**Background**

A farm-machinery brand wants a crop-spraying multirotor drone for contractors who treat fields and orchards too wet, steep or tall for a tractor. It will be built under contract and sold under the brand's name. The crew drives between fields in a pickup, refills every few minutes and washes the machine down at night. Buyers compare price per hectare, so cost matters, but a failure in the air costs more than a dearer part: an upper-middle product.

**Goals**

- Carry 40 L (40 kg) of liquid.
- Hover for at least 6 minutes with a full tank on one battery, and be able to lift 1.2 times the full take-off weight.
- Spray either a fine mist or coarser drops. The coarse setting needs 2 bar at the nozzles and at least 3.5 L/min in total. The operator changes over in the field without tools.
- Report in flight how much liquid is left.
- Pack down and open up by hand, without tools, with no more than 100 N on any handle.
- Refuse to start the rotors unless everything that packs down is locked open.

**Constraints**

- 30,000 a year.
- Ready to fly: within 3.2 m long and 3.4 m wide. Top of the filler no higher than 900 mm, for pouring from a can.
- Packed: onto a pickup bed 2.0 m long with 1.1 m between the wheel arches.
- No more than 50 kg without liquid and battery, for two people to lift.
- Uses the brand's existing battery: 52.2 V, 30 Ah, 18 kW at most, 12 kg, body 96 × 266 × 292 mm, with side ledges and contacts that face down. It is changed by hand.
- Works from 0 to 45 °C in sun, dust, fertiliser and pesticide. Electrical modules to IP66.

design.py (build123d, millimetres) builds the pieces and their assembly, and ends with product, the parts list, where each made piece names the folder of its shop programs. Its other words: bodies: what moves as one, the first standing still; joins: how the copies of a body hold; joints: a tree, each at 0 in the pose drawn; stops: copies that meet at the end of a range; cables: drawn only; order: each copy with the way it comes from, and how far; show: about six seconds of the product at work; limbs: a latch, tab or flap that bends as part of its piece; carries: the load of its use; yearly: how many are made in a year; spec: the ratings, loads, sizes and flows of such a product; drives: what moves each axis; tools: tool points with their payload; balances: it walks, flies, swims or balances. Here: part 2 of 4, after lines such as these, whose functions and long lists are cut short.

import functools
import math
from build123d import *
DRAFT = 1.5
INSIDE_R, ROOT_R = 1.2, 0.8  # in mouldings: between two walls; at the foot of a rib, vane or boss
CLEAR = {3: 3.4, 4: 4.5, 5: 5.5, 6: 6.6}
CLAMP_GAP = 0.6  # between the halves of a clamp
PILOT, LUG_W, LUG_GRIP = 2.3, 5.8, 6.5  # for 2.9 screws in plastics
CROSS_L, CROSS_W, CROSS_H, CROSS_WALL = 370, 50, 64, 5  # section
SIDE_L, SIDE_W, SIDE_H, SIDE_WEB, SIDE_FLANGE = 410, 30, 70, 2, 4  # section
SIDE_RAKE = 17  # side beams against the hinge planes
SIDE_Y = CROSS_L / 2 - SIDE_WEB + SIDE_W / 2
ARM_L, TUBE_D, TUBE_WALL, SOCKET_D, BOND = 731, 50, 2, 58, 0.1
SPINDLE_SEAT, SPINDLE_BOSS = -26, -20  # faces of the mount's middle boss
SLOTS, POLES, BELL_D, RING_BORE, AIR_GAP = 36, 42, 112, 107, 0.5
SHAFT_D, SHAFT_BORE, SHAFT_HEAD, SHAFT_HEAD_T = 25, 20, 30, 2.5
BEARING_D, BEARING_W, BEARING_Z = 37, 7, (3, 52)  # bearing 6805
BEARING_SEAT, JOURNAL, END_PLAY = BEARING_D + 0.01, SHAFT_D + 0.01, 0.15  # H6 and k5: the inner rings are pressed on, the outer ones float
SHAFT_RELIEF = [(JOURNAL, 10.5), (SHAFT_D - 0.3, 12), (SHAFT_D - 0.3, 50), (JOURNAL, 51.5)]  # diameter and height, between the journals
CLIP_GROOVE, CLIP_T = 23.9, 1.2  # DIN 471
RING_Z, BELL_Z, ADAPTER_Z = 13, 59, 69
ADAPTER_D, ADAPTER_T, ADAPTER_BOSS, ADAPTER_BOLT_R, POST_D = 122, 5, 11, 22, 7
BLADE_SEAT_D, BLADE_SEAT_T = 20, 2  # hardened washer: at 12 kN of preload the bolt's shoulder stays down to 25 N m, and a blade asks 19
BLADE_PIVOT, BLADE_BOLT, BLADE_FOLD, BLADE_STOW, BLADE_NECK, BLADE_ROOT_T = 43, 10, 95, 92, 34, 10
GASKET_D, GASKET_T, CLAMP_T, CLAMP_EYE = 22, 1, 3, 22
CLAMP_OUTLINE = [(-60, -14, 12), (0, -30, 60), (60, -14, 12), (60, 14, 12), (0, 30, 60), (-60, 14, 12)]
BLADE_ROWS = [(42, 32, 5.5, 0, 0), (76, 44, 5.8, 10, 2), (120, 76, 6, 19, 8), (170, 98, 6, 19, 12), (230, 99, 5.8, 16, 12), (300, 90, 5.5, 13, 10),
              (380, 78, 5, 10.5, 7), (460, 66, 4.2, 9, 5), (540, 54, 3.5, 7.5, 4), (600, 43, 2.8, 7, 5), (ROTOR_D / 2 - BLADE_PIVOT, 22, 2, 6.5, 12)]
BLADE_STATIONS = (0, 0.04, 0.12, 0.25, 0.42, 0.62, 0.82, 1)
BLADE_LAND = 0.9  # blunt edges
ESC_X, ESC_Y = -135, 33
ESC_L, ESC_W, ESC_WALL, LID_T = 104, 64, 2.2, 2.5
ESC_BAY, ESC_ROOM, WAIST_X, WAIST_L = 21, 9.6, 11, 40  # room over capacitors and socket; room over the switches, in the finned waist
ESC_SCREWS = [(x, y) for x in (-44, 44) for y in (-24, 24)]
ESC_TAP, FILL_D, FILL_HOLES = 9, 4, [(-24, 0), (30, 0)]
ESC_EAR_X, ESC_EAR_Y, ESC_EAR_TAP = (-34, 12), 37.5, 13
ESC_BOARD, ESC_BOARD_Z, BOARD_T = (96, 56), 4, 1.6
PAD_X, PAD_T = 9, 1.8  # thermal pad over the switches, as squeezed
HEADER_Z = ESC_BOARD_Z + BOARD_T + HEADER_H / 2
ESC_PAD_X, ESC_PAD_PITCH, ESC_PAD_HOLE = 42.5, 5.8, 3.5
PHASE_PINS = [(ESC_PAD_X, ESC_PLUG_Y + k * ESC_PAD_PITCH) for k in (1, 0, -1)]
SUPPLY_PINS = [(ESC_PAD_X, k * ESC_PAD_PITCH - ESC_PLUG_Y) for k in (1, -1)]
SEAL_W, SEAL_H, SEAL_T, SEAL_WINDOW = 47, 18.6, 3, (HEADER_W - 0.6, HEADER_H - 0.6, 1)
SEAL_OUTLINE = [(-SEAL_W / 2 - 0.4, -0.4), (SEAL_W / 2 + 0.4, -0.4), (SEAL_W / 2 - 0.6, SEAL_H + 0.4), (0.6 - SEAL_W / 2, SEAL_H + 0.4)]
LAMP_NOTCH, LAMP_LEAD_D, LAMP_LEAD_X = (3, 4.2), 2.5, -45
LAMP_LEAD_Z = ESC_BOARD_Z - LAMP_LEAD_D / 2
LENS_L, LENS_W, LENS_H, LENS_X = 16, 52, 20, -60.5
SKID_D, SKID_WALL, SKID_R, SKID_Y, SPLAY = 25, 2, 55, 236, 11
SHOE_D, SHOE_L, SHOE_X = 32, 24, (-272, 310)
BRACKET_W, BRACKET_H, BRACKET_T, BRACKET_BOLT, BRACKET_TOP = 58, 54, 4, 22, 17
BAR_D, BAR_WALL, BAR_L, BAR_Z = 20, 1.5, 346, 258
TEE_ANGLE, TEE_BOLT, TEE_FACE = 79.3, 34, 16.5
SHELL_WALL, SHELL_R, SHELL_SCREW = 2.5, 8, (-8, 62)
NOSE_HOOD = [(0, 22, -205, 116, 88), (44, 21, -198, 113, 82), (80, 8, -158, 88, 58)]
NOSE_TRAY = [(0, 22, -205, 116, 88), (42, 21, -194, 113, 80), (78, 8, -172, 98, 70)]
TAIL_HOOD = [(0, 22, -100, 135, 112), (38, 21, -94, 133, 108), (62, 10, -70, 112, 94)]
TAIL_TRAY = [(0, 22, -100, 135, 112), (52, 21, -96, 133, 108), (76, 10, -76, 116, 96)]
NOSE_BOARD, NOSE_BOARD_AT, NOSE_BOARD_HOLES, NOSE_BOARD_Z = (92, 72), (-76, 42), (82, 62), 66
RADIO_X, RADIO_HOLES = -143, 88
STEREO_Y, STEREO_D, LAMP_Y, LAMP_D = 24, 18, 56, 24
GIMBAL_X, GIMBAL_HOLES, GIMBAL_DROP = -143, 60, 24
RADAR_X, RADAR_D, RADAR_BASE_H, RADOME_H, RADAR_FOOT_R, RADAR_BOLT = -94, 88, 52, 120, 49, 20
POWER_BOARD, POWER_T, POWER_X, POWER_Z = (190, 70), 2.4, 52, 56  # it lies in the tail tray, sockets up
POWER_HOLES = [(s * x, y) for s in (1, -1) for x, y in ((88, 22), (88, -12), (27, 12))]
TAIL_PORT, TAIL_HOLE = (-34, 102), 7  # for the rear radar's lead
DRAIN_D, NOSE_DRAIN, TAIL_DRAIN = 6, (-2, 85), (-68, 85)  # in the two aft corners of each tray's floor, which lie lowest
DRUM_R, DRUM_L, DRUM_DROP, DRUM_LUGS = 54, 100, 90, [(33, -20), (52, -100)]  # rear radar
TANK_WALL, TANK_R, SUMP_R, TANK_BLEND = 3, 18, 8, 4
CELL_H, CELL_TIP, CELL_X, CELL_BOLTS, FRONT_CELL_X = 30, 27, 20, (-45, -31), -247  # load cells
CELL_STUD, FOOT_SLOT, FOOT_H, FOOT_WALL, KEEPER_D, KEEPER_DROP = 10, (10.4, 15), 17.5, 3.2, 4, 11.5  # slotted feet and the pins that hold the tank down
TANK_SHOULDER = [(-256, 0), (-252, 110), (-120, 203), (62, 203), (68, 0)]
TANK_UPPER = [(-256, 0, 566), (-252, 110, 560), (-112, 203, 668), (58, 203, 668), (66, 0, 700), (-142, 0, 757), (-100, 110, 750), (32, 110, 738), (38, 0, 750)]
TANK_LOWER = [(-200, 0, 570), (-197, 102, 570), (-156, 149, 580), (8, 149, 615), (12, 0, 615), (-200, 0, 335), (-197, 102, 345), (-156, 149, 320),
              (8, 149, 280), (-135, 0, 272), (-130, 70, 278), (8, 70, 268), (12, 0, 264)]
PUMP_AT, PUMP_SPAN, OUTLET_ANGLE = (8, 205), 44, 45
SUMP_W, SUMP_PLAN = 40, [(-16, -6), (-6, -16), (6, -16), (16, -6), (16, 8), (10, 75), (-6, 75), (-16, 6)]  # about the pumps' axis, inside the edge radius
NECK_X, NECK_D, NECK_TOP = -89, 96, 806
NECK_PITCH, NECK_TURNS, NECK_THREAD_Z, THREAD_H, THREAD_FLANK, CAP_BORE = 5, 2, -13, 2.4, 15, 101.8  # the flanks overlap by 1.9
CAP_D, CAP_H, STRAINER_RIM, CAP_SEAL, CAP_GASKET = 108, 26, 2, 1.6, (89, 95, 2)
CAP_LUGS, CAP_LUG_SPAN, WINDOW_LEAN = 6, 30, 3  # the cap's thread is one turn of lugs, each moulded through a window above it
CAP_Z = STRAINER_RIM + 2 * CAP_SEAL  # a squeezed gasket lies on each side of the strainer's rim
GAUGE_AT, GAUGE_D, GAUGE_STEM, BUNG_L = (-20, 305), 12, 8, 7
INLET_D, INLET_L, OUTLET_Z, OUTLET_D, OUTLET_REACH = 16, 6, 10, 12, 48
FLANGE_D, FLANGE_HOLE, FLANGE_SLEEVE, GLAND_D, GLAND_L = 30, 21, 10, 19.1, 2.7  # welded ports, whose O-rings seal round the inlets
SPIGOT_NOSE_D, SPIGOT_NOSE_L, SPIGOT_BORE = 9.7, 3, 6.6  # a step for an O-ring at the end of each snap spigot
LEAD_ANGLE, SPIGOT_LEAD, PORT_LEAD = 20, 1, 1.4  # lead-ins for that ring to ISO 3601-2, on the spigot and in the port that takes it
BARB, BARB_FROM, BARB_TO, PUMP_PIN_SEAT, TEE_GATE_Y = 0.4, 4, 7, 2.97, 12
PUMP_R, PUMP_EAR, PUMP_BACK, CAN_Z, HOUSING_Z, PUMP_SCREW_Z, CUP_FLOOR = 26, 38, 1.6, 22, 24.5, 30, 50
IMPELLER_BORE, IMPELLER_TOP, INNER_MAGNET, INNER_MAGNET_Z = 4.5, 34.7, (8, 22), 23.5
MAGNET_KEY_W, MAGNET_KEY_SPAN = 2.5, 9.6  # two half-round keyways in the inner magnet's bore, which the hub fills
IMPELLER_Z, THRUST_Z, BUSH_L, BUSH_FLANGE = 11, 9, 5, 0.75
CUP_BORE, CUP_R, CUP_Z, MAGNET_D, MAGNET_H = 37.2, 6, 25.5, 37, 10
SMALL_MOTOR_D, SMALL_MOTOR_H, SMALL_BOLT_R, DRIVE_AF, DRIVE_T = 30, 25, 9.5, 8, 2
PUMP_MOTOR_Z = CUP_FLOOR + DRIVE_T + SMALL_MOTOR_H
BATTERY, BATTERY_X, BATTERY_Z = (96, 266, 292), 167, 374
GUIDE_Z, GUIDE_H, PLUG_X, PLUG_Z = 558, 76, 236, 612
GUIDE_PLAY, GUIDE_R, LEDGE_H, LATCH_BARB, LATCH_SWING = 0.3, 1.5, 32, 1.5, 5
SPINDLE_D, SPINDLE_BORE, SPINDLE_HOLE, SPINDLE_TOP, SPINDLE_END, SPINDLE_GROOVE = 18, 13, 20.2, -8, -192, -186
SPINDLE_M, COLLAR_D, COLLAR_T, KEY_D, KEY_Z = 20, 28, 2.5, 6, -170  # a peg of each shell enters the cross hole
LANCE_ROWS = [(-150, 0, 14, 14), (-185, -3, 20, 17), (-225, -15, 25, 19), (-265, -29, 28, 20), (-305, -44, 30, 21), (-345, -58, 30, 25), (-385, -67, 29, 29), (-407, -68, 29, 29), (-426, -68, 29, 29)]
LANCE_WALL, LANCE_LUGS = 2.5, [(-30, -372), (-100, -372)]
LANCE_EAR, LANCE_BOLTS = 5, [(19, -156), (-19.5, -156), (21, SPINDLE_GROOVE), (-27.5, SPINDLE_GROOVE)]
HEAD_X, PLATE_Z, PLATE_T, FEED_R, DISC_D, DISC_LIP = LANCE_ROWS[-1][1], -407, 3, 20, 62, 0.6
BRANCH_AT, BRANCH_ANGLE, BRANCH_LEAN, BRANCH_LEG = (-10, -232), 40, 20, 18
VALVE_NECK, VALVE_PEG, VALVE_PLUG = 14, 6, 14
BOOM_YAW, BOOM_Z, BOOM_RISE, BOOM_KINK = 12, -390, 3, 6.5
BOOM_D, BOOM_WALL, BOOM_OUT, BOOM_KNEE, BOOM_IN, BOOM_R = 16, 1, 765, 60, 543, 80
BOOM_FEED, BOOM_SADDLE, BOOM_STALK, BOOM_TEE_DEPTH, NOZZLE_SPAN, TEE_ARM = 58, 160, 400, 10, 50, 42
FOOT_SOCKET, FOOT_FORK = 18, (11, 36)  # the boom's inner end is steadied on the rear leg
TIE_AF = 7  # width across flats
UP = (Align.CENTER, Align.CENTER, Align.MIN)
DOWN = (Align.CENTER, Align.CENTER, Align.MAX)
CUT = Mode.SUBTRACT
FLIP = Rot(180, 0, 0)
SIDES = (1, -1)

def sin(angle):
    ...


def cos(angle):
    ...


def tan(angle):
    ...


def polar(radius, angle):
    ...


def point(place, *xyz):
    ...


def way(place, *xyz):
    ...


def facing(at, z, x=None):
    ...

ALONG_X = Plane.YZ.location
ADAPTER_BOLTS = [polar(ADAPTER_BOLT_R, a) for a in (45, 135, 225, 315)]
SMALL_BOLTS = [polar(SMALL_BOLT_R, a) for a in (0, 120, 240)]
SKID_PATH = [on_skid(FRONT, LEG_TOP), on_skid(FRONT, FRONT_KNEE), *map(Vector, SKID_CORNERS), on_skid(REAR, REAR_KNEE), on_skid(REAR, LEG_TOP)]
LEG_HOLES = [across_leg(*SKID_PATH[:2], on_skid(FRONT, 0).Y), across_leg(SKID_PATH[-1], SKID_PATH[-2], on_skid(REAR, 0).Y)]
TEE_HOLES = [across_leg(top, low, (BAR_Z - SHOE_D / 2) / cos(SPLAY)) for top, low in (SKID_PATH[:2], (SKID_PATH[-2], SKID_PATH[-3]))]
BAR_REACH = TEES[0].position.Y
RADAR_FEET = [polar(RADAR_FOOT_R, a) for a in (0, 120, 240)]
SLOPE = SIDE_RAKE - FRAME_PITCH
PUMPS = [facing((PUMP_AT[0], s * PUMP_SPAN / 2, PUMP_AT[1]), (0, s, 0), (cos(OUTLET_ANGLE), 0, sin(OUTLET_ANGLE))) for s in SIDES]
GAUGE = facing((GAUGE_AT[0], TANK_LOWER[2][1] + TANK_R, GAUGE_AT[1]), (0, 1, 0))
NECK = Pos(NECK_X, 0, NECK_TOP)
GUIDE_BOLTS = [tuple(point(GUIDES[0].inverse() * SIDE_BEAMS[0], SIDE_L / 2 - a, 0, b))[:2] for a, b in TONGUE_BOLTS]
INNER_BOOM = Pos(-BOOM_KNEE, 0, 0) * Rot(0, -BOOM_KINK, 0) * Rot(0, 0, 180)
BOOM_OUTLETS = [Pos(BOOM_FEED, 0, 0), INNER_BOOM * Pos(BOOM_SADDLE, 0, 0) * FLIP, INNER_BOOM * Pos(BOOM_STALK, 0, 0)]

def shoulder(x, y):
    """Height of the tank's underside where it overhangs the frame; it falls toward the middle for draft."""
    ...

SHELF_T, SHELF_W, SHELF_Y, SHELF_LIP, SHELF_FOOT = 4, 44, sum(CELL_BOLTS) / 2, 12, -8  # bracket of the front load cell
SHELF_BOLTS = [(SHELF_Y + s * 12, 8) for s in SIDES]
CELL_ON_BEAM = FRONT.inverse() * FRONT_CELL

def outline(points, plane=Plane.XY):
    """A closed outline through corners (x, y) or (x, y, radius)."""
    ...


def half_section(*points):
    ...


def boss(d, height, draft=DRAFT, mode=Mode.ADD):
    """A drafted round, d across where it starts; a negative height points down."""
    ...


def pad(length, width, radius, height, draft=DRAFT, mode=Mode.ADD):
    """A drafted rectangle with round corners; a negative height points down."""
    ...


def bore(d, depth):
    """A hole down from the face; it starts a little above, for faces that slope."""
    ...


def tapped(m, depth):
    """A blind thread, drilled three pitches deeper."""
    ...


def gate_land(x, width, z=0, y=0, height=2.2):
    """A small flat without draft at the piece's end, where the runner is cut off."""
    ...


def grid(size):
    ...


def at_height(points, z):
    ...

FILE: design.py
@functools.cache
def motor_bell_casting():
    r, top = BELL_D / 2, ADAPTER_Z
    with BuildPart() as bell:
        revolve(half_section((SHAFT_D / 2 - 1, top), (29, top), (r - 0.2, BELL_Z + 3.5), (r, BELL_Z - 0.4), (RING_BORE / 2 + 0.5, BELL_Z - 0.4), (RING_BORE / 2 + 0.3, BELL_Z - 5), (r - 5.6, BELL_Z - 5),
                             (r - 6, BELL_Z + 1.6), (28, top - 3.5), (17.4, top - 3.5), (17, BELL_Z + 0.8), (14.4, BELL_Z + 0.8), (14.3, BELL_Z - 0.4), (SHAFT_D / 2 - 0.4, BELL_Z - 0.4)), Axis.Z)
        with Locations(at_height(ADAPTER_BOLTS, BELL_Z + 0.8)):
            boss(11.5, 7, -3)
            boss(3.8, top - BELL_Z, 3, CUT)
        with Locations((0, 0, BELL_Z)):
            with PolarLocations(39.5, 10):
                boss(16, 10, 3, CUT)  # cooling air
    return bell.part


def make_motor_bell():
    with BuildPart() as bell:
        add(motor_bell_casting())
        revolve(half_section((0, ADAPTER_Z), (SHAFT_D / 2, ADAPTER_Z), (SHAFT_D / 2, BELL_Z), (15, BELL_Z), (15, BELL_Z - 1), (0, BELL_Z - 1)), Axis.Z, mode=CUT)
        revolve(half_section((RING_BORE / 2, BELL_Z), (60, BELL_Z), (60, BELL_Z - 6), (RING_BORE / 2 - 1.5, BELL_Z - 6), (RING_BORE / 2, BELL_Z - 4.5)), Axis.Z, mode=CUT)
        with Locations(at_height(ADAPTER_BOLTS, ADAPTER_Z)):
            bore(5, 10)
    return bell.part


def make_motor_shaft():
    r, groove = JOURNAL / 2, BEARING_Z[0] - CLIP_T - 0.1
    with BuildPart() as shaft:
        revolve(half_section((SHAFT_BORE / 2, -0.5), (r - 0.5, -0.5), (r, 0), (r, groove), (CLIP_GROOVE / 2, groove), (CLIP_GROOVE / 2, BEARING_Z[0]), (r, BEARING_Z[0]),
                             *[(d / 2, z) for d, z in SHAFT_RELIEF],
                             (r, BELL_Z + 0.5), (r + 0.02, BELL_Z + 1), (r + 0.02, ADAPTER_Z),  # press seat of the bell
                             (SHAFT_HEAD / 2 - 0.03, ADAPTER_Z), (SHAFT_HEAD / 2 - 0.03, ADAPTER_Z + SHAFT_HEAD_T), (SHAFT_BORE / 2, ADAPTER_Z + SHAFT_HEAD_T)), Axis.Z)
    return shaft.part


@functools.cache
def blade_adapter_casting():
    post = point(Pos(BLADE_PIVOT, 0) * Rot(0, 0, BLADE_FOLD), 34, (BLADE_NECK + POST_D) / 2 - 0.3, 0)
    with BuildPart() as adapter:
        boss(ADAPTER_D, ADAPTER_T, 3)
        for s in SIDES:  # one is the gate's, the other keeps the balance
            gate_land(s * (ADAPTER_D / 2 + 0.1), 10)
        with Locations((0, 0, ADAPTER_T)):
            boss(SHAFT_HEAD - 0.6, -ADAPTER_T, 4, CUT)
            with Locations([polar(44, a) for a in (35, 145, 215, 325)]):
                boss(22, -ADAPTER_T, 4, CUT)
            with GridLocations(0, 82, 1, 2):
                boss(27, -ADAPTER_T, 4, CUT)
            with GridLocations(2 * BLADE_PIVOT, 0, 2, 1):
                boss(BLADE_SEAT_D, ADAPTER_BOSS - ADAPTER_T + 0.5, 3)
            with GridLocations(2 * post.X, 2 * post.Y, 2, 2):
                boss(POST_D, 17.5)  # stops of the folded blades
        with Locations([(s * BLADE_PIVOT, 0, ADAPTER_BOSS + 0.5) for s in SIDES]):
            boss(6.4, -ADAPTER_BOSS - 0.5, 3, CUT)
    return adapter.part


def make_blade_adapter():
    with BuildPart() as adapter:
        add(blade_adapter_casting())
        with Locations([(s * BLADE_PIVOT, 0, ADAPTER_BOSS) for s in SIDES]):
            Cylinder(GASKET_D / 2, 1, align=UP, mode=CUT)
            bore(8, ADAPTER_BOSS)
        with Locations((0, 0, ADAPTER_T)):
            bore(SHAFT_HEAD, ADAPTER_T)
            with Locations(ADAPTER_BOLTS):
                bore(CLEAR[5], ADAPTER_T)
    return adapter.part


def make_blade_clamp():
    with BuildPart() as clamp:
        extrude(outline(CLAMP_OUTLINE), CLAMP_T)
        Hole(CLAMP_EYE / 2)
        with GridLocations(2 * BLADE_PIVOT, 0, 2, 1):
            Hole(BLADE_BOLT / 2 + 0.1)
    return clamp.part


def blade_point(row, along, side, hand):
    """A point of a blade section: along runs from 0 at the leading edge to 1; side is 1 above, -1 below, 0 on the camber line."""
    x, chord, thick, angle, back = row
    y = chord * (0.5 - along) - back
    bulge = 2.6 * math.sqrt(along) * (1 - along) if angle else 2 * math.sqrt(along * (1 - along))
    camber = 0.14 * chord * along * (1 - along) * bool(angle)
    return Vector(x, hand * y, y * tan(angle) + camber + side * (BLADE_LAND + (thick - BLADE_LAND) * bulge) / 2)


def aerofoil(row, hand):
    upper, lower = ([blade_point(row, t, side, hand) for t in BLADE_STATIONS] for side in SIDES)
    curves = [Edge.make_spline(points, parameters=list(BLADE_STATIONS)) for points in (upper, lower)]
    return Face(Wire([curves[0], Edge.make_line(upper[-1], lower[-1]), curves[1], Edge.make_line(lower[0], upper[0])]))


def make_blade(hand):
    """hand 1 turns anticlockwise, seen from above."""
    r = BLADE_NECK / 2
    root = outline([(-r, -r, r - 3), (44, -r, 4), (44, r, 4), (-r, r, r - 3)])
    with BuildSketch() as pockets:
        offset(root, -2.5)
        Circle(BLADE_BOLT / 2 + 2.7, mode=CUT)
        for angle in (0, 60, 120):
            Rectangle(100, 2, rotation=angle, mode=CUT)
    with BuildPart() as blade:
        extrude(root, BLADE_ROOT_T / 2, taper=DRAFT)
        extrude(Pos(0, 0, BLADE_ROOT_T / 2) * pockets.sketch, -3, mode=CUT)  # the root is cored between ribs
        mirror(about=Plane.XY)
        gate_land(-r, 5.6, height=3)
        loft([aerofoil(row, hand) for row in BLADE_ROWS])
        Hole(BLADE_BOLT / 2 + 0.1)
    return blade.part


# Speed controllers

ESC_EARS = [(x, s * ESC_EAR_Y) for s in SIDES for x in ESC_EAR_X]


def esc_room():
    """The inside of the case: two bays, and the low waist between them."""
    with BuildPart() as room:
        pad(ESC_L - 2 * ESC_WALL, ESC_W - 2 * ESC_WALL, 4, ESC_BAY, 2.2)
        with Locations((WAIST_X, 0, ESC_ROOM)):
            pad(WAIST_L + 2 * ESC_WALL, 2 * ESC_W, 0, ESC_BAY, -3, CUT)
        with Locations(at_height(ESC_SCREWS, ESC_BAY)):
            boss(7, ESC_BOARD_Z + BOARD_T - ESC_BAY, 2, CUT)
    return room.part


def esc_notches(mode):
    """For the socket's seal and for the lamp's lead."""
    for s, (width, height) in zip(SIDES, ((SEAL_W, SEAL_H), LAMP_NOTCH)):
        with Locations((s * ESC_L / 2, 0)):
            pad(8.4, width, 0, height, 3, mode)


@functools.cache
def esc_case_casting():
    with BuildPart() as case:
        pad(ESC_L, ESC_W, 6, ESC_BAY + ESC_WALL, 2)
        fillet(case.edges().group_by(Axis.Z)[-1], 2)
        gate_land(-ESC_L / 2, 13, y=17)
        with Locations((WAIST_X, 0, ESC_ROOM + ESC_WALL)):
            pad(WAIST_L, 2 * ESC_W, 0, ESC_BAY, -3, CUT)
            with GridLocations(7, 0, 5, 1):
                pad(2.7, ESC_W - 3, 0, ESC_BAY - ESC_ROOM, 3)  # fins, along the downwash
        add(esc_room(), mode=CUT)
        esc_notches(CUT)
    return case.part


def make_esc_case():
    with BuildPart() as case:
        add(esc_case_casting())
        with Locations([at * FLIP for at in at_height(ESC_SCREWS, ESC_BOARD_Z + BOARD_T)]):
            tapped(3, ESC_TAP)
    return case.part


def esc_bracket_moulding():
    """Lid of the case, with two half collars; two brackets clamp the arm tube between them."""
    reach = LID_T + CLAMP_GAP / 2 - ESC_Y
    with BuildPart() as bracket:
        with Locations([(x, 0, -LID_T) for x in ESC_EAR_X]):
            pad(3, 2 * ESC_EAR_Y, 0, reach, 0.7)
        with Locations(at_height(ESC_EARS, -LID_T)):
            boss(9.4, reach, 0.7)
        fillet([edge for edge in bracket.edges(Select.NEW) if edge.length > -reach / 2], INSIDE_R)
        with BuildPart() as roots:
            with Locations([(x, 0, -LID_T) for x in ESC_EAR_X]):
                pad(3, 2 * ESC_EAR_Y, 0, -2 * INSIDE_R, 0.7)
                Box(4 + 2 * INSIDE_R, 2 * ESC_EAR_Y + 2, 1, align=UP)
            fillet(roots.edges().filter_by(Axis.Y).filter_by_position(Axis.Z, -LID_T - 0.1, 0).group_by(SortBy.LENGTH)[0], INSIDE_R)
        with Locations((0, 0, -ESC_Y)):
            Cylinder(TUBE_D / 2, 2 * ESC_L, rotation=(0, 90, 0), mode=CUT)
        with Locations((-9, 0)):
            pad(ESC_L + 18, ESC_W, 6, -LID_T)
        with Locations([(x, y - math.copysign(3, y)) for x, y in ESC_EARS]):
            pad(10, 16, 4.5, -LID_T)
        with Locations(ESC_SCREWS):
            boss(6.5, ESC_BOARD_Z)
        with Locations(at_height(ESC_SCREWS, ESC_BOARD_Z)):
            bore(CLEAR[3], ESC_BOARD_Z + LID_T)
        with Locations(FILL_HOLES):
            bore(FILL_D, LID_T)  # the resin goes in at one and the air leaves by the other
        for ears, depth in ((ESC_EARS[:2], reach - LID_T), (ESC_EARS[2:], reach - LID_T + ESC_EAR_TAP)):
            with Locations(ears):
                boss(CLEAR[4] + 0.6, depth, 0.6, CUT)
        with Locations(at_height(ESC_EARS[2:], reach - LID_T)):
            boss(3.2, ESC_EAR_TAP, 0.6, CUT)
    return bracket.part


def make_esc_bracket():
    with BuildPart() as bracket:
        add(esc_bracket_moulding())
        with Locations(ESC_EARS[2:]):
            bore(4, ESC_Y)
    return bracket.part


def make_lamp_lens():
    with BuildPart() as lens:
        pad(LENS_L, LENS_W, 6, LENS_H, 3)
        fillet(lens.edges().group_by(Axis.Z)[-1], 4)
        with BuildPart(mode=CUT) as room:
            pad(LENS_L - 4, LENS_W - 4, 4, LENS_H - 2, 3)
            fillet(room.edges().group_by(Axis.Z)[-1], 2)
        with Locations((LENS_L / 2, 0)):
            pad(8, LAMP_NOTCH[0], 0, LAMP_NOTCH[1], 3, CUT)
    return lens.part


def make_esc_seal():
    with BuildPart() as seal:
        with BuildSketch():
            add(outline(SEAL_OUTLINE))
            with Locations((0, HEADER_Z)):
                RectangleRounded(*SEAL_WINDOW, mode=CUT)  # stretched over the socket
        extrude(amount=SEAL_T)
    return seal.part


def make_board(size, holes, d, thickness=BOARD_T):
    with BuildPart() as board:
        with BuildSketch():
            RectangleRounded(*size, 3)
            with Locations(holes):
                Circle(d / 2, mode=CUT)
        extrude(amount=thickness)
    return board.part


def make_esc_board():
    with BuildPart() as board:
        add(make_board(ESC_BOARD, ESC_SCREWS, 3.2))
        with Locations(PHASE_PINS + SUPPLY_PINS):
            Hole(ESC_PAD_HOLE / 2)
    return board.part


def make_esc_resin():
    """Fills the shut case on both sides of the board."""
    with BuildPart() as resin:
        add(esc_room())
        with Locations((ESC_L / 2, 0)):
            Box(2 * SEAL_T, SEAL_W + 1, SEAL_H + 0.5, align=UP, mode=CUT)
        with Locations(ESC_SCREWS):
            boss(6.5, ESC_BOARD_Z + BOARD_T, mode=CUT)
        with Locations((0, 0, ESC_BOARD_Z)):
            add(make_block(*ESC_BOARD, BOARD_T, 3), mode=CUT)
        with Locations((PAD_X, 0, ESC_ROOM - PAD_T)):
            add(make_thermal_pad(), mode=CUT)
        add(make_esc_socket(), mode=CUT)
        with Locations(Pos(LAMP_LEAD_X, 0, LAMP_LEAD_Z) * ALONG_X):
            bore(LAMP_LEAD_D + 0.1, 6)
        with Locations(FILL_HOLES):
            Cylinder(FILL_D / 2, LID_T, align=DOWN)
    return resin.part


# Landing gear


def bent_tube(corners, radius, d, wall):
    with BuildPart() as tube:
        with BuildLine() as path:
            FilletPolyline(*corners, radius=radius)
        with BuildSketch(Plane(corners[0], z_dir=corners[1] - corners[0])):
            Circle(d / 2)
            Circle(d / 2 - wall, mode=CUT)
        sweep(path=path.wire())
    return tube.part


def make_skid():
    with BuildPart() as skid:
        add(bent_tube(SKID_PATH, SKID_R, SKID_D, SKID_WALL))
        with Locations(LEG_HOLES + TEE_HOLES):
            Cylinder(CLEAR[5] / 2, SKID_D + 2, mode=CUT)
    return skid.part


def make_skid_shoe():
    with BuildPart() as shoe:
        Cylinder(SHOE_D / 2, SHOE_L)
        Hole(SKID_D / 2 - 0.25)  # stretched over the tube
    return shoe.part


@functools.cache
def leg_bracket_casting():
    r = SKID_D / 2
    with BuildPart() as bracket:
        with BuildSketch(Plane.XZ):
            Circle(r + 3.5)
            Polygon((-r - 4.1, -r), (r + 4.1, -r), (r + 3.45, 1), (-r - 3.45, 1), align=None)
            with Locations((0, BRACKET_T / 2 - r)):
                Rectangle(BRACKET_W + 2, BRACKET_T)
        extrude(amount=BRACKET_H, both=True)
        with Locations((0, 0, -r)):
            pad(BRACKET_W, BRACKET_H, 6, 2 * SKID_D, mode=Mode.INTERSECT)
        with Locations((0, 0, r)):
            boss(12, BRACKET_TOP - r, 3)
        with BuildSketch(Plane.XZ):
            Circle(r)
            Polygon((-r - 0.7, -r), (r + 0.7, -r), polar(r, 3), polar(r, 177), align=None)
        extrude(amount=BRACKET_H, both=True, mode=CUT)
    return bracket.part


def make_leg_bracket():
    with BuildPart() as bracket:
        add(leg_bracket_casting())
        with GridLocations(BRACKET_BOLT, 0, 3, 1):
            Hole(CLEAR[5] / 2)
    return bracket.part


def make_crossbar():
    with BuildPart() as bar:
        with BuildSketch(Plane.YZ):
            Circle(BAR_D / 2)
            Circle(BAR_D / 2 - BAR_WALL, mode=CUT)
        extrude(amount=BAR_L / 2, both=True)
        with GridLocations(2 * (BAR_REACH - TEE_BOLT), 0, 2, 1):
            Hole(CLEAR[4] / 2)
    return bar.part


def tee_shape(hand, inset):
    with BuildPart() as shape:
        for angle, d, start, end in ((hand * TEE_ANGLE, SKID_D, -22, 22), (0, BAR_D, 0, TEE_BOLT + 14)):
            with BuildPart():
                with Locations(Rot(0, 0, angle) * Pos((start + end) / 2, 0)):
                    Cylinder(d / 2 + 3 - inset, 60, rotation=(0, 90, 0))
                    pad(end - start - 2 * inset, 2 * d, 0, d, mode=Mode.INTERSECT)
    return shape.part


def make_tee_half(hand):
    """X runs along the crossbar; hand -1 is the mirrored half."""
    with BuildPart() as tee:
        add(tee_shape(hand, 0))
        with Locations((0, 0), (TEE_BOLT, 0)):
            boss(10.5, TEE_FACE)
        with Locations(Rot(0, 0, hand * TEE_ANGLE) * ALONG_X):
            Cylinder(SKID_D / 2 + 0.15, 50, mode=CUT)
        with Locations(ALONG_X):
            Cylinder(BAR_D / 2 + 0.05, 60, align=UP, mode=CUT)
        with Locations((0, 0), (TEE_BOLT, 0)):
            Hole(CLEAR[4] / 2)
    return tee.part


# Shells and radars


def shell_plan(row, inset=0, z=None):
    height, rear, front, wide, narrow = row
    half = [(rear - inset, wide - inset, 12 - inset), (0.4 * front, wide - inset, 40 - inset), (front + inset, narrow - 0.75 * inset, 16 - inset)]
    return outline(half + [(x, -y, r) for x, y, r in half[::-1]], Plane.XY.offset(height if z is None else z))


def shell_lugs(rows):
    """Screws on the rim that join hood and tray."""
    _, _, front, wide, narrow = rows[0]
    return [(0.75 * front - 1, s * (wide + (narrow - wide) * 0.35 / 0.6 + 4.5)) for s in SIDES]


def rounded_loft(plans, radius):
    with BuildPart() as body:
        loft(plans, ruled=True)
        fillet([edge for edge in body.edges().filter_by(Plane.XY) if edge.center().Z > 1], radius)
    return body.part


def shell(rows, lug_height, lug_hole):
    """A faceted cup, open at z = 0, that straddles a cross beam and is screwed to it through two wells."""
    top = rows[-1][0]
    below = SHELL_WALL / (top - rows[1][0])
    roof = [a + (b - a) * below for a, b in zip(rows[2], rows[1])]
    with BuildPart() as cup:
        add(rounded_loft([shell_plan(row) for row in rows], SHELL_R))
        with Locations([(x, y - math.copysign(3, y)) for x, y in shell_lugs(rows)]):
            pad(LUG_W, 13, 2.7, lug_height)
        gate_land(rows[0][2], 9)
        add(rounded_loft([shell_plan(rows[0], SHELL_WALL), shell_plan(rows[1], SHELL_WALL, rows[1][0] - 1), shell_plan(roof, 1.3 * SHELL_WALL)], SHELL_R - SHELL_WALL), mode=CUT)
        with Locations((10, 0)):
            pad(CROSS_W + 22, 400, 0, CROSS_H / 2, mode=CUT)
        with Locations([(SHELL_SCREW[0], s * SHELL_SCREW[1], CROSS_H / 2) for s in SIDES]):
            boss(13, top - 1 - CROSS_H / 2, -1)
            fillet(cup.edges(Select.NEW), INSIDE_R)
            with Locations((0, 0, SHELL_WALL)):
                boss(9, top, -1, CUT)
                bore(CLEAR[4], SHELL_WALL)
        with Locations(at_height(shell_lugs(rows), lug_height)):
            bore(lug_hole, lug_height)
    return cup.part


def sensor_notches():
    """Half of each opening for the stereo lenses and the lamps."""
    for y, d in ((STEREO_Y, STEREO_D), (LAMP_Y, LAMP_D)):
        with Locations([facing((NOSE_HOOD[0][2], s * y, 0), (-1, 0, 0)) for s in SIDES]):
            bore(d, 8)


def screw_bosses(points, start, end):
    """Bosses from a shell's roof, cored for screws that form their own thread."""
    with Locations(at_height(points, start)):
        boss(6, end - SHELL_WALL + 0.5 - start, -1)
        Cylinder(PILOT / 2, end - SHELL_WALL - start, align=UP, mode=CUT)


def through_bosses(points, top):
    """The same for screws that come from outside."""
    with Locations(at_height(points, top - 1)):
        boss(6.4, -7, 1)
        with Locations((0, 0, 1)):
            bore(PILOT, 8)


def drains(x, y, top):
    """Rain and wash water leave a tray through these."""
    with Locations([(x, s * y, top) for s in SIDES]):
        bore(DRAIN_D, SHELL_WALL)


def make_nose_hood():
    top = NOSE_HOOD[-1][0]
    with BuildPart() as hood:
        add(shell(NOSE_HOOD, 3, CLEAR[3]))
        sensor_notches()
        through_bosses([(RADAR_X + x, y) for x, y in RADAR_FEET], top)
        with Locations((RADAR_X, 0, top)):
            bore(24, SHELL_WALL)
    return hood.part


def make_nose_tray():
    top = NOSE_TRAY[-1][0]
    boards = [(NOSE_BOARD_AT[0] + x, s * NOSE_BOARD_AT[1] + y) for s in SIDES for x, y in grid(NOSE_BOARD_HOLES)]
    with BuildPart() as tray:
        add(shell(NOSE_TRAY, LUG_GRIP, PILOT))
        sensor_notches()
        screw_bosses(boards + [(RADIO_X, s * RADIO_HOLES / 2) for s in SIDES], NOSE_BOARD_Z, top)
        through_bosses([(GIMBAL_X, s * GIMBAL_HOLES / 2) for s in SIDES], top)
        with Locations((GIMBAL_X, 0, top)):
            bore(12, SHELL_WALL)
        drains(*NOSE_DRAIN, top)
    return tray.part


def make_tail_hood():
    with BuildPart() as hood:
        add(shell(TAIL_HOOD, 3, CLEAR[3]))
    return hood.part


def make_tail_tray():
    top = TAIL_TRAY[-1][0]
    with BuildPart() as tray:
        add(shell(TAIL_TRAY, LUG_GRIP, PILOT))
        screw_bosses([(y - POWER_X, x) for x, y in POWER_HOLES], POWER_Z, top)
        with Locations((-42, 0, top)):
            with GridLocations(0, 14, 1, 7):
                pad(40, 2, 0.8, 3)  # ribs
        with Locations((*TAIL_PORT, top)):
            bore(TAIL_HOLE, SHELL_WALL)
        drains(*TAIL_DRAIN, top)
    return tray.part


def make_radar_base():
    r, h, w = RADAR_D / 2, RADAR_BASE_H, SHELL_WALL
    with BuildPart() as base:
        revolve(half_section((r + 1, 0), (r, h), (r - w - 0.1, h, ROOT_R), (r - w - 0.2, h + 6, INSIDE_R), (8, h + 6), (8, h + 6 - w), (r - 2 * w - 0.2, h + 6 - w, INSIDE_R),
                             (r - 2 * w, h - w, ROOT_R), (r - w, h - w, INSIDE_R), (r + 1 - w, 0)), Axis.Z)
        with PolarLocations(RADAR_FOOT_R - 0.5, 3):
            pad(11, 11, 2.5, 3)
        with Locations(at_height(RADAR_FEET, 3), [(s * RADAR_BOLT, 0, h + 6) for s in SIDES]):
            bore(CLEAR[3], 3)
    return base.part


def make_radome():
    r, h, w = RADAR_D / 2, RADOME_H, SHELL_WALL
    with BuildPart() as dome:
        revolve(half_section((r, 0), (r - 2, h, 12), (0, h), (0, h - w), (r - 2 - w, h - w, 12 - w), (r - w, 0)), Axis.Z)
        chamfer(dome.edges().filter_by(GeomType.CIRCLE).group_by(Axis.Z)[0].sort_by(SortBy.RADIUS)[0], ROOT_R)
    return dome.part


def drum_section(inset):
    x, r = DRUM_L / 2 - inset, DRUM_R - inset
    return outline([(-x, 0), (-x, -3), (5 - x, -r, 26 - inset), (x - 5, -r, 26 - inset), (x, -3), (x, 0)])


def drum_shape(inset):
    with BuildPart() as shape:
        revolve(Pos(0, -DRUM_DROP) * drum_section(inset), Axis((0, -DRUM_DROP, 0), (1, 0, 0)))
        with BuildPart() as neck:
            with Locations((0, -14, -1)):
                pad(62 - 2 * inset, 76 - 2 * inset, 8 - inset, 19 - inset)
            fillet(neck.edges().group_by(Axis.Z)[-1], INSIDE_R + SHELL_WALL - inset)
        fillet([edge for edge in shape.edges(Select.NEW) if edge.center().Z > 1], INSIDE_R + inset)
    return shape.part


def make_rear_radome():
    """One of two like halves, which clamp the crossbar along X."""
    with BuildPart() as dome:
        add(drum_shape(0))
        with Locations([(s * x, y) for x, y in DRUM_LUGS for s in SIDES]):
            pad(13, LUG_W, 2.7, LUG_GRIP)
        add(drum_shape(SHELL_WALL), mode=CUT)
        Cylinder(BAR_D / 2, 80, rotation=(0, 90, 0), mode=CUT)
        with Locations(facing((0, 24, 0), (0, 1, 0))):
            bore(6, 4)  # cable
        with Locations((0, 0, CLAMP_GAP / 2)):
            Box(300, 400, 100, align=DOWN, mode=CUT)
        for s, d in ((1, CLEAR[3]), (-1, PILOT)):
            with Locations([(s * (x + 3), y, LUG_GRIP) for x, y in DRUM_LUGS]):
                bore(d, LUG_GRIP)
    return dome.part


# Tank and pumps


@functools.cache
def tank_skin(inset):
    """The tank's outside, or with the wall as inset its inside."""
    lift = TANK_R * math.sqrt(1 + tan(SLOPE) ** 2 + tan(DRAFT) ** 2)
    upper = TANK_UPPER + [(x, y, shoulder(x, y) + lift) for x, y in TANK_SHOULDER]
    sump = [(PUMP_AT[0] + x * f, y, PUMP_AT[1] + z * f) for x, z in SUMP_PLAN for y, f in ((0, 1.03), (SUMP_W / 2 - SUMP_R, 1))]  # fuller at the parting, for draft
    with BuildPart() as skin:
        with Locations(NECK):
            Cylinder(NECK_D / 2 - inset, 70, align=DOWN)
        for corners, radius in ((upper, TANK_R), (TANK_LOWER, TANK_R), (sump, SUMP_R)):
            with BuildPart():
                ConvexPolyhedron(sorted({(x, s * y, z) for x, y, z in corners for s in SIDES}))
                offset(amount=radius - inset)
            fillet(skin.edges(Select.NEW), TANK_BLEND + inset)
    return skin.part


def thread_rib(root, crest, z, span=360):
    """A length of the coarse thread of neck or cap, rising from z; its section runs from the radius root to the radius crest."""
    foot = 0.6 + abs(crest - root) * tan(THREAD_FLANK)
    with BuildPart() as rib:
        with BuildLine() as path:
            Helix(NECK_PITCH, NECK_PITCH * span / 360, root, (0, 0, z))
        sweep(half_section((root, z - foot), (crest + 0.05, z - 0.6), (crest - 0.05, z + 0.6), (root, z + foot)), path.wire(), is_frenet=True)
    return rib.part


@functools.cache
def tank_form():
    with BuildPart() as form:
        add(tank_skin(0))
        with Locations([NECK * Pos(0, 0, turn * NECK_PITCH) * Rot(0, 0, 90) for turn in range(NECK_TURNS)]):
            add(thread_rib(NECK_D / 2 - 0.3, NECK_D / 2 + THREAD_H, NECK_THREAD_Z))
    return form.part


def make_tank():
    with BuildPart() as tank:
        add(tank_form())
        add(tank_skin(TANK_WALL), mode=CUT)
        with Locations(PUMPS):
            bore(FLANGE_HOLE, FLANGE_SLEEVE)
        with Locations(GAUGE):
            bore(GAUGE_D, TANK_WALL + 1)
    return tank.part

def tank_foot_moulding():
    """Hot-plate welded under the tank. The three slots point at its middle, so it can grow and shrink without loading the cells sideways."""
    floor, (width, length) = CELL_TIP - CELL_H, FOOT_SLOT
    with BuildPart() as foot:
        pad(26, 24, 4, floor)
        gate_land(13, 4, -2.2)
        with Locations((0, 0, floor)):
            pad(width + 2 * FOOT_WALL, length + 2 * FOOT_WALL, 5, -FOOT_H - floor, 0.6)
            pad(width, length, 2, -FOOT_H - floor, -0.6, CUT)
        with Locations((0, 0, -FOOT_H)):
            pad(width + 3.2, length + 3.2, 3.6, 2, 45, CUT)  # lead-in
    return foot.part


def make_tank_foot():
    with BuildPart() as foot:
        add(tank_foot_moulding())
        with Locations((0, 0, -KEEPER_DROP)):
            Cylinder(KEEPER_D / 2 + 0.05, 30, rotation=(90, 0, 0), mode=CUT)
    return foot.part


def make_pump_port():
    """Hot-plate welded on the sump. Its gland seals on the pump's inlet whatever the sump's width, and its eyes carry both standoffs."""
    face, inner, sleeve = (SUMP_W - PUMP_SPAN) / 2, INLET_D / 2 + 0.1, FLANGE_HOLE / 2 - 0.1
    with BuildPart() as port:
        with Locations((0, 0, face)):
            boss(FLANGE_D, PUMP_BACK - face)
            pad(15, 2 * PUMP_EAR + 15, 7, PUMP_BACK - face)
            boss(2 * sleeve, -FLANGE_SLEEVE - face, 0.8)
        gate_land(FLANGE_D / 2 + 0.1, 3.4, face)
        revolve(half_section((0, -FLANGE_SLEEVE), (inner, -FLANGE_SLEEVE), (inner + 0.09, PUMP_BACK - GLAND_L), (GLAND_D / 2, PUMP_BACK - GLAND_L), (GLAND_D / 2 + 0.02, PUMP_BACK - 0.4),
                             (GLAND_D / 2 + 0.4, PUMP_BACK), (0, PUMP_BACK)), Axis.Z, mode=CUT)
        with Locations([(0, s * PUMP_EAR, face) for s in SIDES]):
            boss(TIE_AF / cos(30) + 0.1, PUMP_BACK - face, -0.6, CUT)
    return port.part


CAP_LUG_PLACES = [Pos(0, 0, NECK_THREAD_Z - CAP_Z - 1.8 + turns * NECK_PITCH) * Rot(0, 0, 90 + 360 * turns) for turns in (0.5 + k / CAP_LUGS for k in range(CAP_LUGS))]


def lug_window():
    """The room over a lug. It lies outside the gasket."""
    inner, outer, floor = CAP_BORE / 2 - THREAD_H - 0.08, CAP_BORE / 2 + 0.3, NECK_PITCH * CAP_LUG_SPAN / 720
    with BuildPart() as window:
        revolve(half_section((inner, floor), (outer, floor), (outer + CAP_H * tan(0.6), CAP_H), (inner - CAP_H * tan(WINDOW_LEAN), CAP_H)), Axis.Z)
        with BuildSketch(Rot(0, 0, CAP_LUG_SPAN / 2) * Pos(inner, 0)):
            Rectangle(12, 2 * outer * sin(CAP_LUG_SPAN / 2) + 0.6)
        extrude(amount=CAP_H, taper=-WINDOW_LEAN, mode=Mode.INTERSECT)
    return window.part


def make_tank_cap():
    r, inner = CAP_D / 2, CAP_BORE / 2
    with BuildPart() as cap:
        revolve(half_section((r, 3 - CAP_H), (r - 0.6, 3, 3), (5, 3), (5, 0), (inner, 0), (inner + 0.28, 3 - CAP_H)), Axis.Z)
        with Locations((0, 0, 3 - CAP_H)):
            with PolarLocations(r, 18):
                pad(5, 3, 1.2, CAP_H - 4, 1)  # grip ribs
        gate_land(r + 2.55, 2.4, 3 - CAP_H)
        rim = CAP_GASKET[0] / 2
        revolve(half_section((rim - 0.1, 0), (rim - 0.2, -1.3), (rim - 1.5, -1.3), (rim - 1.6, 0)), Axis.Z)  # centres the gasket
        with Locations(CAP_LUG_PLACES):
            add(lug_window(), mode=CUT)
            add(thread_rib(inner + 0.6, inner - THREAD_H, 0, CAP_LUG_SPAN))
    return cap.part


def make_strainer():
    r, depth = NECK_D / 2 - TANK_WALL - 0.5, 70
    with BuildPart() as basket:
        revolve(half_section((NECK_D / 2 - 0.5, STRAINER_RIM), (NECK_D / 2 - 0.5, 0), (r, 0), (r - 5, -depth, 4), (0, -depth), (0, 1.8 - depth), (r - 6.7, 1.8 - depth, 2.2), (r - 1.7, STRAINER_RIM)), Axis.Z)
        with Locations((0, 0, -depth)):
            with PolarLocations(22, 18):
                Box(22, 1.5, 4, mode=CUT)  # slits that hold back coarse dirt; the fine mesh is in the sump
    return basket.part


def shelf_path():
    """The side of the front load cell's bracket that faces beam and cell: foot, corner, lip."""
    seat, along = CELL_ON_BEAM.position, way(CELL_ON_BEAM, 0, -1, 0)
    corner = seat + along * ((CROSS_W / 2 - seat.X) / along.X)
    return Vector(CROSS_W / 2, 0, SHELF_FOOT), corner, seat + along * SHELF_LIP


def make_cell_bracket():
    foot, corner, lip = shelf_path()
    under = way(CELL_ON_BEAM, 0, 0, -SHELF_T)
    with BuildPart() as bracket:
        extrude(outline([(foot.X, foot.Z), (corner.X, corner.Z, 2 * SHELF_T), (lip.X, lip.Z), (lip.X + under.X, lip.Z + under.Z),
                         (corner.X + SHELF_T, corner.Z - SHELF_T * tan((90 - SIDE_RAKE) / 2), SHELF_T), (foot.X + SHELF_T, foot.Z)], Plane.XZ.offset(-SHELF_Y)), SHELF_W / 2, both=True)
        with Locations([facing((CROSS_W / 2 + SHELF_T, y, z), (1, 0, 0)) for y, z in SHELF_BOLTS]):
            bore(CLEAR[4], SHELF_T)
        with Locations([CELL_ON_BEAM * Pos(x, 0, 0) for x in CELL_BOLTS]):
            bore(4, SHELF_T)
    return bracket.part


def pump_ears(z, height):
    with Locations([(0, s * (PUMP_EAR - 6), z) for s in SIDES]):
        pad(10, 22, 4.5, height)


def pump_screw_holes(z):
    with Locations([(0, s * PUMP_EAR, z) for s in SIDES]):
        boss(CLEAR[4], PUMP_SCREW_Z - z, -0.6, CUT)


def barb(d, room=0):
    """Ridge round a spigot that ends at the origin and points up; with room, the groove that it snaps into."""
    r = d / 2
    with BuildPart() as ridge:
        revolve(half_section((r - 0.5, -BARB_FROM), (r + room, -BARB_FROM), (r + BARB + room, 0.6 - BARB_TO), (r + BARB + room, -BARB_TO - room), (r - 0.5, -BARB_TO - room)), Axis.Z)
    return ridge.part


def o_ring_step():
    """What is taken from the end of a spigot for its O-ring, with the lead-in that spreads the ring."""
    r, outer = SPIGOT_NOSE_D / 2, OUTLET_D / 2 + 0.5
    with BuildPart(mode=Mode.PRIVATE) as step:
        revolve(half_section((r, -SPIGOT_NOSE_L), (outer, -SPIGOT_NOSE_L), (outer, 0), (r - SPIGOT_LEAD * tan(LEAD_ANGLE), 0), (r, -SPIGOT_LEAD, 0.5)), Axis.Z)
    add(step.part, mode=CUT)


def spigot_port(depth):
    """The room for a snap spigot that ends at the origin and points up, with the lead-in that squeezes its O-ring."""
    r = OUTLET_D / 2 + 0.05
    with BuildPart() as port:
        revolve(half_section((0, -depth), (r + PORT_LEAD * tan(LEAD_ANGLE), -depth), (r, PORT_LEAD - depth, 0.5), (r, 0), (0, 0)), Axis.Z)
        add(barb(OUTLET_D, 0.1))
    return port.part


def make_pump_casing():
    r, inlet = PUMP_R, INLET_D / 2
    with BuildPart() as casing:
        revolve(half_section((0, -INLET_L), (inlet - 0.2, -INLET_L), (inlet, PUMP_BACK), (r - 0.3, PUMP_BACK, 2), (r, OUTLET_Z), (r - 0.2, CAN_Z), (0, CAN_Z)), Axis.Z)
        gate_land(-r - 0.1, 3.4, OUTLET_Z)
        with Locations(Pos(0, 0, OUTLET_Z) * ALONG_X):
            Cylinder(OUTLET_D / 2, OUTLET_REACH, align=UP)
        for height in (-2, CAN_Z - OUTLET_Z):
            with Locations([(0, s * PUMP_EAR, OUTLET_Z) for s in SIDES]):
                boss(9.5, height)
            with Locations((0, 0, OUTLET_Z)):
                pad(3.4, 2 * PUMP_EAR, 0, height)
        revolve(half_section((0, -INLET_L), (inlet - 2.2, -INLET_L), (inlet - 2, 4.2), (22.4, 4.2, 1), (22.7, CAN_Z - 3), (23.65, CAN_Z - 3), (23.7, CAN_Z - 0.5), (24.2, CAN_Z), (0, CAN_Z)), Axis.Z, mode=CUT)
        with Locations(Pos(OUTLET_REACH, 0, OUTLET_Z) * ALONG_X):
            add(barb(OUTLET_D))
            o_ring_step()
            boss(SPIGOT_BORE, -28, 0.6, CUT)
        with Locations((0, 0, -INLET_L)):  # a bridge across the inlet, whose post takes the impeller's thrust and keeps the spindle in its seat
            pad(INLET_D - 3, 1.8, 0, 10)
            boss(5, THRUST_Z + INLET_L, 0.6)
        pump_screw_holes(OUTLET_Z - 2)
    return casing.part


def make_pump_can():
    with BuildPart() as can:
        pump_ears(CAN_Z, HOUSING_Z - CAN_Z)
        revolve(half_section((12.3, CAN_Z, 1.5), (19.7, CAN_Z, INSIDE_R), (19.9, CAN_Z - 5), (21.6, CAN_Z - 5), (22.05, CAN_Z - 4), (22.1, CAN_Z, ROOT_R), (PUMP_R - 0.2, CAN_Z), (PUMP_R - 0.3, HOUSING_Z),
                             (13.7, HOUSING_Z, ROOT_R), (13.4, 39, 2), (3.6, 39, ROOT_R), (3.5, 43), (0, 43), (0, 41.3), (PUMP_PIN_SEAT / 2, 41.3), (PUMP_PIN_SEAT / 2, 35), (3.4, 35),
                             (3.5, 37, ROOT_R), (12, 37, ROOT_R)), Axis.Z)
        gate_land(PUMP_R - 0.1, 3.4, CAN_Z)
        pump_screw_holes(CAN_Z)
    return can.part


def impeller_moulding():
    hub, low, high = INNER_MAGNET[0] / 2, INNER_MAGNET_Z, INNER_MAGNET_Z + MAGNET_H
    with BuildPart() as impeller:
        revolve(half_section((1.9, IMPELLER_Z), (3.9, IMPELLER_Z), (4.1, low - 2, INSIDE_R), (8.6, low - 2, INSIDE_R), (8.8, 13.5), (19.5, 13.5), (19.5, 15.5), (11.4, 15.5, INSIDE_R), (11.2, low),
                             (hub, low), (hub, high), (5, high), (4.9, IMPELLER_TOP), (2.1, IMPELLER_TOP), (1.85, 13.5)), Axis.Z)
        with Locations([Rot(0, 0, 60 * k) * Pos(13.9, 2.5, 13.5) * Rot(0, 0, 30) for k in range(6)]):
            pad(9, 2, 0.8, -8.5, 1)  # vanes
        fillet(impeller.edges(Select.LAST).group_by(Axis.Z)[-1], ROOT_R)
        with BuildSketch(Plane.XY.offset(low)):
            SlotOverall(MAGNET_KEY_SPAN, MAGNET_KEY_W, rotation=90)  # keys
            Circle(hub, mode=CUT)
        extrude(amount=MAGNET_H)
    return impeller.part


def make_impeller():
    with BuildPart() as impeller:
        add(impeller_moulding())
        Hole(IMPELLER_BORE / 2)
    return impeller.part


def make_magnet_cup():
    r, top = CUP_BORE / 2, CUP_FLOOR + DRIVE_T
    with BuildPart() as cup:
        revolve(half_section((r, CUP_Z), (r + DRIVE_T, CUP_Z), (r + DRIVE_T, top, CUP_R + DRIVE_T), (0, top), (0, CUP_FLOOR), (r, CUP_FLOOR, CUP_R)), Axis.Z)
        with BuildSketch(Plane.XY.offset(CUP_FLOOR)):
            RegularPolygon(DRIVE_AF / 2 + 0.05, 6, major_radius=False)
        extrude(amount=DRIVE_T, mode=CUT)
    return cup.part


def make_pump_housing():
    """The motor is screwed to its end, and loses its heat through the fins."""
    top = PUMP_MOTOR_Z + SHELL_WALL
    with BuildPart() as housing:
        revolve(half_section((0, HOUSING_Z), (24.6, HOUSING_Z), (23.4, top, 4), (0, top)), Axis.Z)
        pump_ears(HOUSING_Z, PUMP_SCREW_Z - HOUSING_Z)
        with Locations((0, 0, HOUSING_Z)):
            with PolarLocations(PUMP_R - 1, 16):
                pad(7, 2.8, 0, PUMP_MOTOR_Z - HOUSING_Z - 3, 0.8)
        revolve(half_section((0, HOUSING_Z), (22.1, HOUSING_Z), (20.85, PUMP_MOTOR_Z, 1.5), (0, PUMP_MOTOR_Z)), Axis.Z, mode=CUT)
        with Locations((PUMP_R, 0, HOUSING_Z)):
            Box(5.2, 10, 2.4, align=UP)  # land of the gate
        pump_screw_holes(HOUSING_Z)
        with Locations(at_height(SMALL_BOLTS, top)):
            bore(CLEAR[3], SHELL_WALL)
        with Locations((-SMALL_BOLT_R, 0, top)):
            bore(5, SHELL_WALL)  # motor lead
    return housing.part


def make_battery_guide(hand):
    """Z points from the side beam to the battery; hand -1 is the mirrored one, with the latch."""
    half, depth = BATTERY[0] / 2 + GUIDE_PLAY, SIDE_Y - SIDE_W / 2 - BATTERY[1] / 2 - GUIDE_PLAY
    root, catch = GUIDE_H / 2 - 3, GUIDE_H / 2 + LEDGE_H - 0.9
    latch = [(-2.6, root), (0, root), (0, catch, 0.3), (LATCH_BARB + 0.8, catch), (LATCH_BARB + 0.8, catch + 1.6), (-0.6, catch + 10), (-2.6, catch + 10)]
    with BuildPart() as guide:
        pad(2 * half + 8, GUIDE_H, 2, 3, 1)
        with GridLocations(2 * half + 3.2, 0, 2, 1):
            pad(3.8, GUIDE_H - 1, 0, depth + 16, 0.6)  # cheeks that hold the pack fore and aft
        with GridLocations(0, GUIDE_H - 4.2, 1, 2):
            pad(2 * half + 4, 3.4, 0, depth, 0.6)  # the pack's ledge rests on the upper rib
        fillet([edge for edge in guide.edges() if abs(edge.center().X) < half + 1 and abs(edge.center().Y) < root and 1 < edge.center().Z < depth - 1], GUIDE_R)
        with Locations(at_height(GUIDE_BOLTS, 3)):
            boss(9, GUIDE_R, -DRAFT, CUT)  # flat seats for the heads
            bore(CLEAR[5], 3)
        if hand < 0:
            extrude(Pos(-half, 0) * outline(latch), depth - 0.5, taper=0.55)  # one hand bends it off the ledge while the other lifts the pack
            mirror(about=Plane.XZ, mode=Mode.REPLACE)
    return guide.part


# Sprinklers and booms


def make_sprinkler_spindle():
    r, inner, neck = SPINDLE_D / 2, SPINDLE_BORE / 2, SPINDLE_M / 2
    with BuildPart() as spindle:
        revolve(half_section((inner, SPINDLE_TOP), (neck - 1, SPINDLE_TOP), (neck, SPINDLE_TOP - 1), (neck, SPINDLE_SEAT), (COLLAR_D / 2, SPINDLE_SEAT),
                             (COLLAR_D / 2, SPINDLE_SEAT - COLLAR_T), (r, SPINDLE_SEAT - COLLAR_T), (r, SPINDLE_GROOVE + 1.5), (r - 0.8, SPINDLE_GROOVE + 1.5),
                             (r - 0.8, SPINDLE_GROOVE - 1.5), (r, SPINDLE_GROOVE - 1.5), (r, SPINDLE_END), (inner, SPINDLE_END)), Axis.Z)
        with Locations((0, 0, KEY_Z)):
            Cylinder(KEY_D / 2, 2 * SPINDLE_D, rotation=(90, 0, 0), mode=CUT)
    return spindle.part


def lance_section(row, inset):
    height, middle, length, width = row
    with BuildSketch(Plane((middle, height, 0), x_dir=(1, 0, 0), z_dir=(0, -1, 0))) as section:
        with BuildLine():
            arc = EllipticalCenterArc((0, 0), length - inset, width - inset, start_angle=-5 * bool(inset), arc_size=180 + 10 * bool(inset))
            Line(arc @ 1, arc @ 0)
        make_face()
    return section.sketch


def lance_shape(inset):
    top, foot = LANCE_ROWS[0][0], LANCE_ROWS[-1][0]
    with BuildPart() as shape:
        loft([lance_section(row, inset) for row in LANCE_ROWS])
        with Locations((0, (top + foot) / 2, -4)):
            pad(300, top - foot - inset / 10, 0, 40, 0.7, Mode.INTERSECT)  # draft on both ends
    return shape.part


def make_lance_shell(hand):
    """Y is up and Z out of the parting; the mirrored half, hand -1, takes the screws' threads."""
    top, (lug, hole) = LANCE_ROWS[0][0], (3, CLEAR[3]) if hand > 0 else (LUG_GRIP, PILOT)
    with BuildPart() as lance:
        add(lance_shape(0))
        for (x, y), s in zip(LANCE_LUGS, SIDES * 2):
            with Locations((x - 3 * s, y)):
                pad(13, LUG_W, 2.7, lug)
        with Locations([(x - 2 * s, y) for (x, y), s in zip(LANCE_BOLTS, SIDES * 2)]):
            pad(12, 7.4, 3.4, LANCE_EAR)
        with BuildPart(mode=CUT) as room:
            loft([lance_section(row, LANCE_WALL) for row in LANCE_ROWS])
            with Locations((0, top, -3)):
                pad(60, 6.6, 0, 30, 1, CUT)
            with Locations((0, SPINDLE_GROOVE, -3)):
                pad(60, 2.9, 0, 30, 0.8, CUT)  # rib that enters the spindle's groove
            fillet([edge for edge in room.edges() if edge.center().Y > SPINDLE_END and edge.center().Z > 1], INSIDE_R)
        with Locations(facing((0, top, 0), (0, 1, 0))):
            bore(SPINDLE_D, 6)
            bore(SPINDLE_D - 1.6, top - SPINDLE_GROOVE + 3)
        with Locations((0, KEY_Z, SPINDLE_BORE / 2 + 0.3)):
            boss(KEY_D - 0.1, 7.4, -0.6)  # peg that keys the lance to the spindle
            boss(2, 6, 0.6, CUT)
        with Locations((*BRANCH_AT, 10)):
            boss((VALVE_NECK if hand > 0 else VALVE_PEG) + 0.5, 10, 1, CUT)
        with Locations(Pos(HEAD_X, BOOM_Z) * Rot(0, 0, BOOM_RISE) * ALONG_X):
            Cylinder(BOOM_D / 2, 70, mode=CUT)
        with Locations(Pos(*BRANCH_AT) * Rot(0, 0, BRANCH_ANGLE - 90) * ALONG_X):
            Cylinder(5, 40, align=UP, mode=CUT)
        with Locations((HEAD_X, PLATE_Z + PLATE_T / 2)):
            Box(70, PLATE_T, 10, mode=CUT)  # notches for the motor plate's tabs
        Box(300, 900, CLAMP_GAP, mode=CUT)
        with Locations(at_height(LANCE_LUGS, lug)):
            bore(hole, lug)
        with Locations(at_height(LANCE_BOLTS, LANCE_EAR)):
            bore(CLEAR[3], LANCE_EAR)
        if hand < 0:
            mirror(about=Plane.YZ, mode=Mode.REPLACE)
    return lance.part


def make_sprinkler_plate():
    with BuildPart() as plate:
        with BuildSketch():
            Circle(LANCE_ROWS[-1][2] - LANCE_WALL - 0.5)
            Rectangle(2 * LANCE_ROWS[-1][2], 10)
        extrude(amount=PLATE_T)
        with Locations((0, FEED_R, 0)):
            boss(7.6, -20, 1)  # feed pipe, which ends over the disc
            with Locations((0, 0, PLATE_T)):
                boss(6.6, 11, 1)
            with Locations((0, 0, -20)):
                boss(4.6, 34, 0.6, CUT)
        with Locations(SMALL_BOLTS):
            Hole(CLEAR[3] / 2)
        with Locations((0, -13)):
            Hole(2.5)  # motor lead
    return plate.part


def make_lower_disc():
    r = DISC_D / 2
    with BuildPart() as disc:
        boss(DISC_D, DRIVE_T, 3)
        with Locations((0, 0, DRIVE_T)):
            with PolarLocations(r - 6.5, 18):
                pad(10, 1.4, 0, 2.5, 2)  # ribs that form the channels
        with PolarLocations(r, 18, 10):
            Cylinder(1.2, 2 * DRIVE_T, mode=CUT)  # notches that break the film
        with BuildSketch():
            RegularPolygon(DRIVE_AF / 2 + 0.05, 6, major_radius=False)
        extrude(amount=DRIVE_T, mode=CUT)
    return disc.part


def make_upper_disc():
    with BuildPart() as disc:
        revolve(half_section((FEED_R + 5, 0), (DISC_D / 2 - 1.4, 0), (DISC_D / 2 - 1.3, -DISC_LIP), (DISC_D / 2, -DISC_LIP), (DISC_D / 2, 0.4), (DISC_D / 2 - 0.3, 1.2), (FEED_R + 5.2, 1.5)), Axis.Z)
    return disc.part


def make_boom():
    with BuildPart() as boom:
        add(bent_tube([Vector(BOOM_OUT, 0, 0), INNER_BOOM.position, point(INNER_BOOM, BOOM_IN, 0, 0)], BOOM_R, BOOM_D, BOOM_WALL))
        with Locations([outlet * Pos(0, 0, BOOM_D / 2) for outlet in BOOM_OUTLETS]):
            bore(6, 4)
    return boom.part


def make_boom_tee():
    """The boom enters along X; the nozzles sit on the arms along Y."""
    mouth = BOOM_TEE_DEPTH + 20
    with BuildPart() as tee:
        with Locations(Pos(-mouth, 0, 0) * ALONG_X):
            Cylinder(BOOM_D / 2 + 2.8, 23, align=UP)
            Cylinder(5.6, mouth, align=UP)
        Cylinder(OUTLET_D / 2, 2 * TEE_ARM, rotation=(90, 0, 0))
        gate_land(OUTLET_D / 2 + BARB, 4.4, 0, TEE_GATE_Y, 1)
        with Locations(Pos(-mouth, 0, 0) * ALONG_X):
            boss(BOOM_D + 0.45, 20, 0.55, CUT)
            boss(6, mouth, 0.6, CUT)
        with Locations([facing((0, s * TEE_ARM, 0), (0, s, 0)) for s in SIDES]):
            add(barb(OUTLET_D))
            o_ring_step()
            boss(SPIGOT_BORE, -TEE_ARM, 0.6, CUT)
    return tee.part


def make_boom_foot():
    """Plugs the boom; its open fork leaves the leg when the arm folds."""
    x, z = FOOT_FORK
    with BuildPart() as foot:
        with BuildSketch(Plane.XZ):
            add(outline([(x - 24.5, 0), (x + 23, 0), (x + 21, z + 2), (x - 22.5, z + 2)]))
            with Locations((x, z + 4)):
                Ellipse(SKID_D / 2 + 3, SKID_D / 2 + 5.5, mode=CUT)
        extrude(amount=4, both=True)
        with Locations((x, 0)):
            pad(70, 4.4, 0, z + 4, 0.8, Mode.INTERSECT)
        boss(BOOM_D + 6, FOOT_SOCKET + 2.6, 1)
        boss(BOOM_D + 0.4, FOOT_SOCKET, 0.55, CUT)
    return foot.part


# Standard parts


def make_cap_screw(m, length):
    """ISO 4762."""
    head, key = {3: (5.5, 2.5), 4: (7, 3), 5: (8.5, 4), 6: (10, 5)}[m]
    with BuildPart() as screw:
        revolve(half_section((0, -length), (0.38 * m, -length), (m / 2, 0.12 * m - length), (m / 2, 0), (head / 2, 0), (head / 2, 0.9 * m), (0.45 * head, m), (0, m)), Axis.Z)
        with BuildSketch(Plane.XY.offset(m)):
            RegularPolygon(key / 2, 6, major_radius=False)
        extrude(amount=-0.55 * m, mode=CUT)
    return screw.part


def make_tapping_screw(length):
    with BuildPart() as screw:
        revolve(half_section((0, -length), (0.3, -length), (1.45, 2.3 - length), (1.45, 0), (2.75, 0), (2.75, 1.4), (1.8, 2.4), (0, 2.4)), Axis.Z)
        with Locations((0, 0, 2.4)):
            Box(2.8, 0.7, 2.4, mode=CUT)
            Box(0.7, 2.8, 2.4, mode=CUT)
    return screw.part
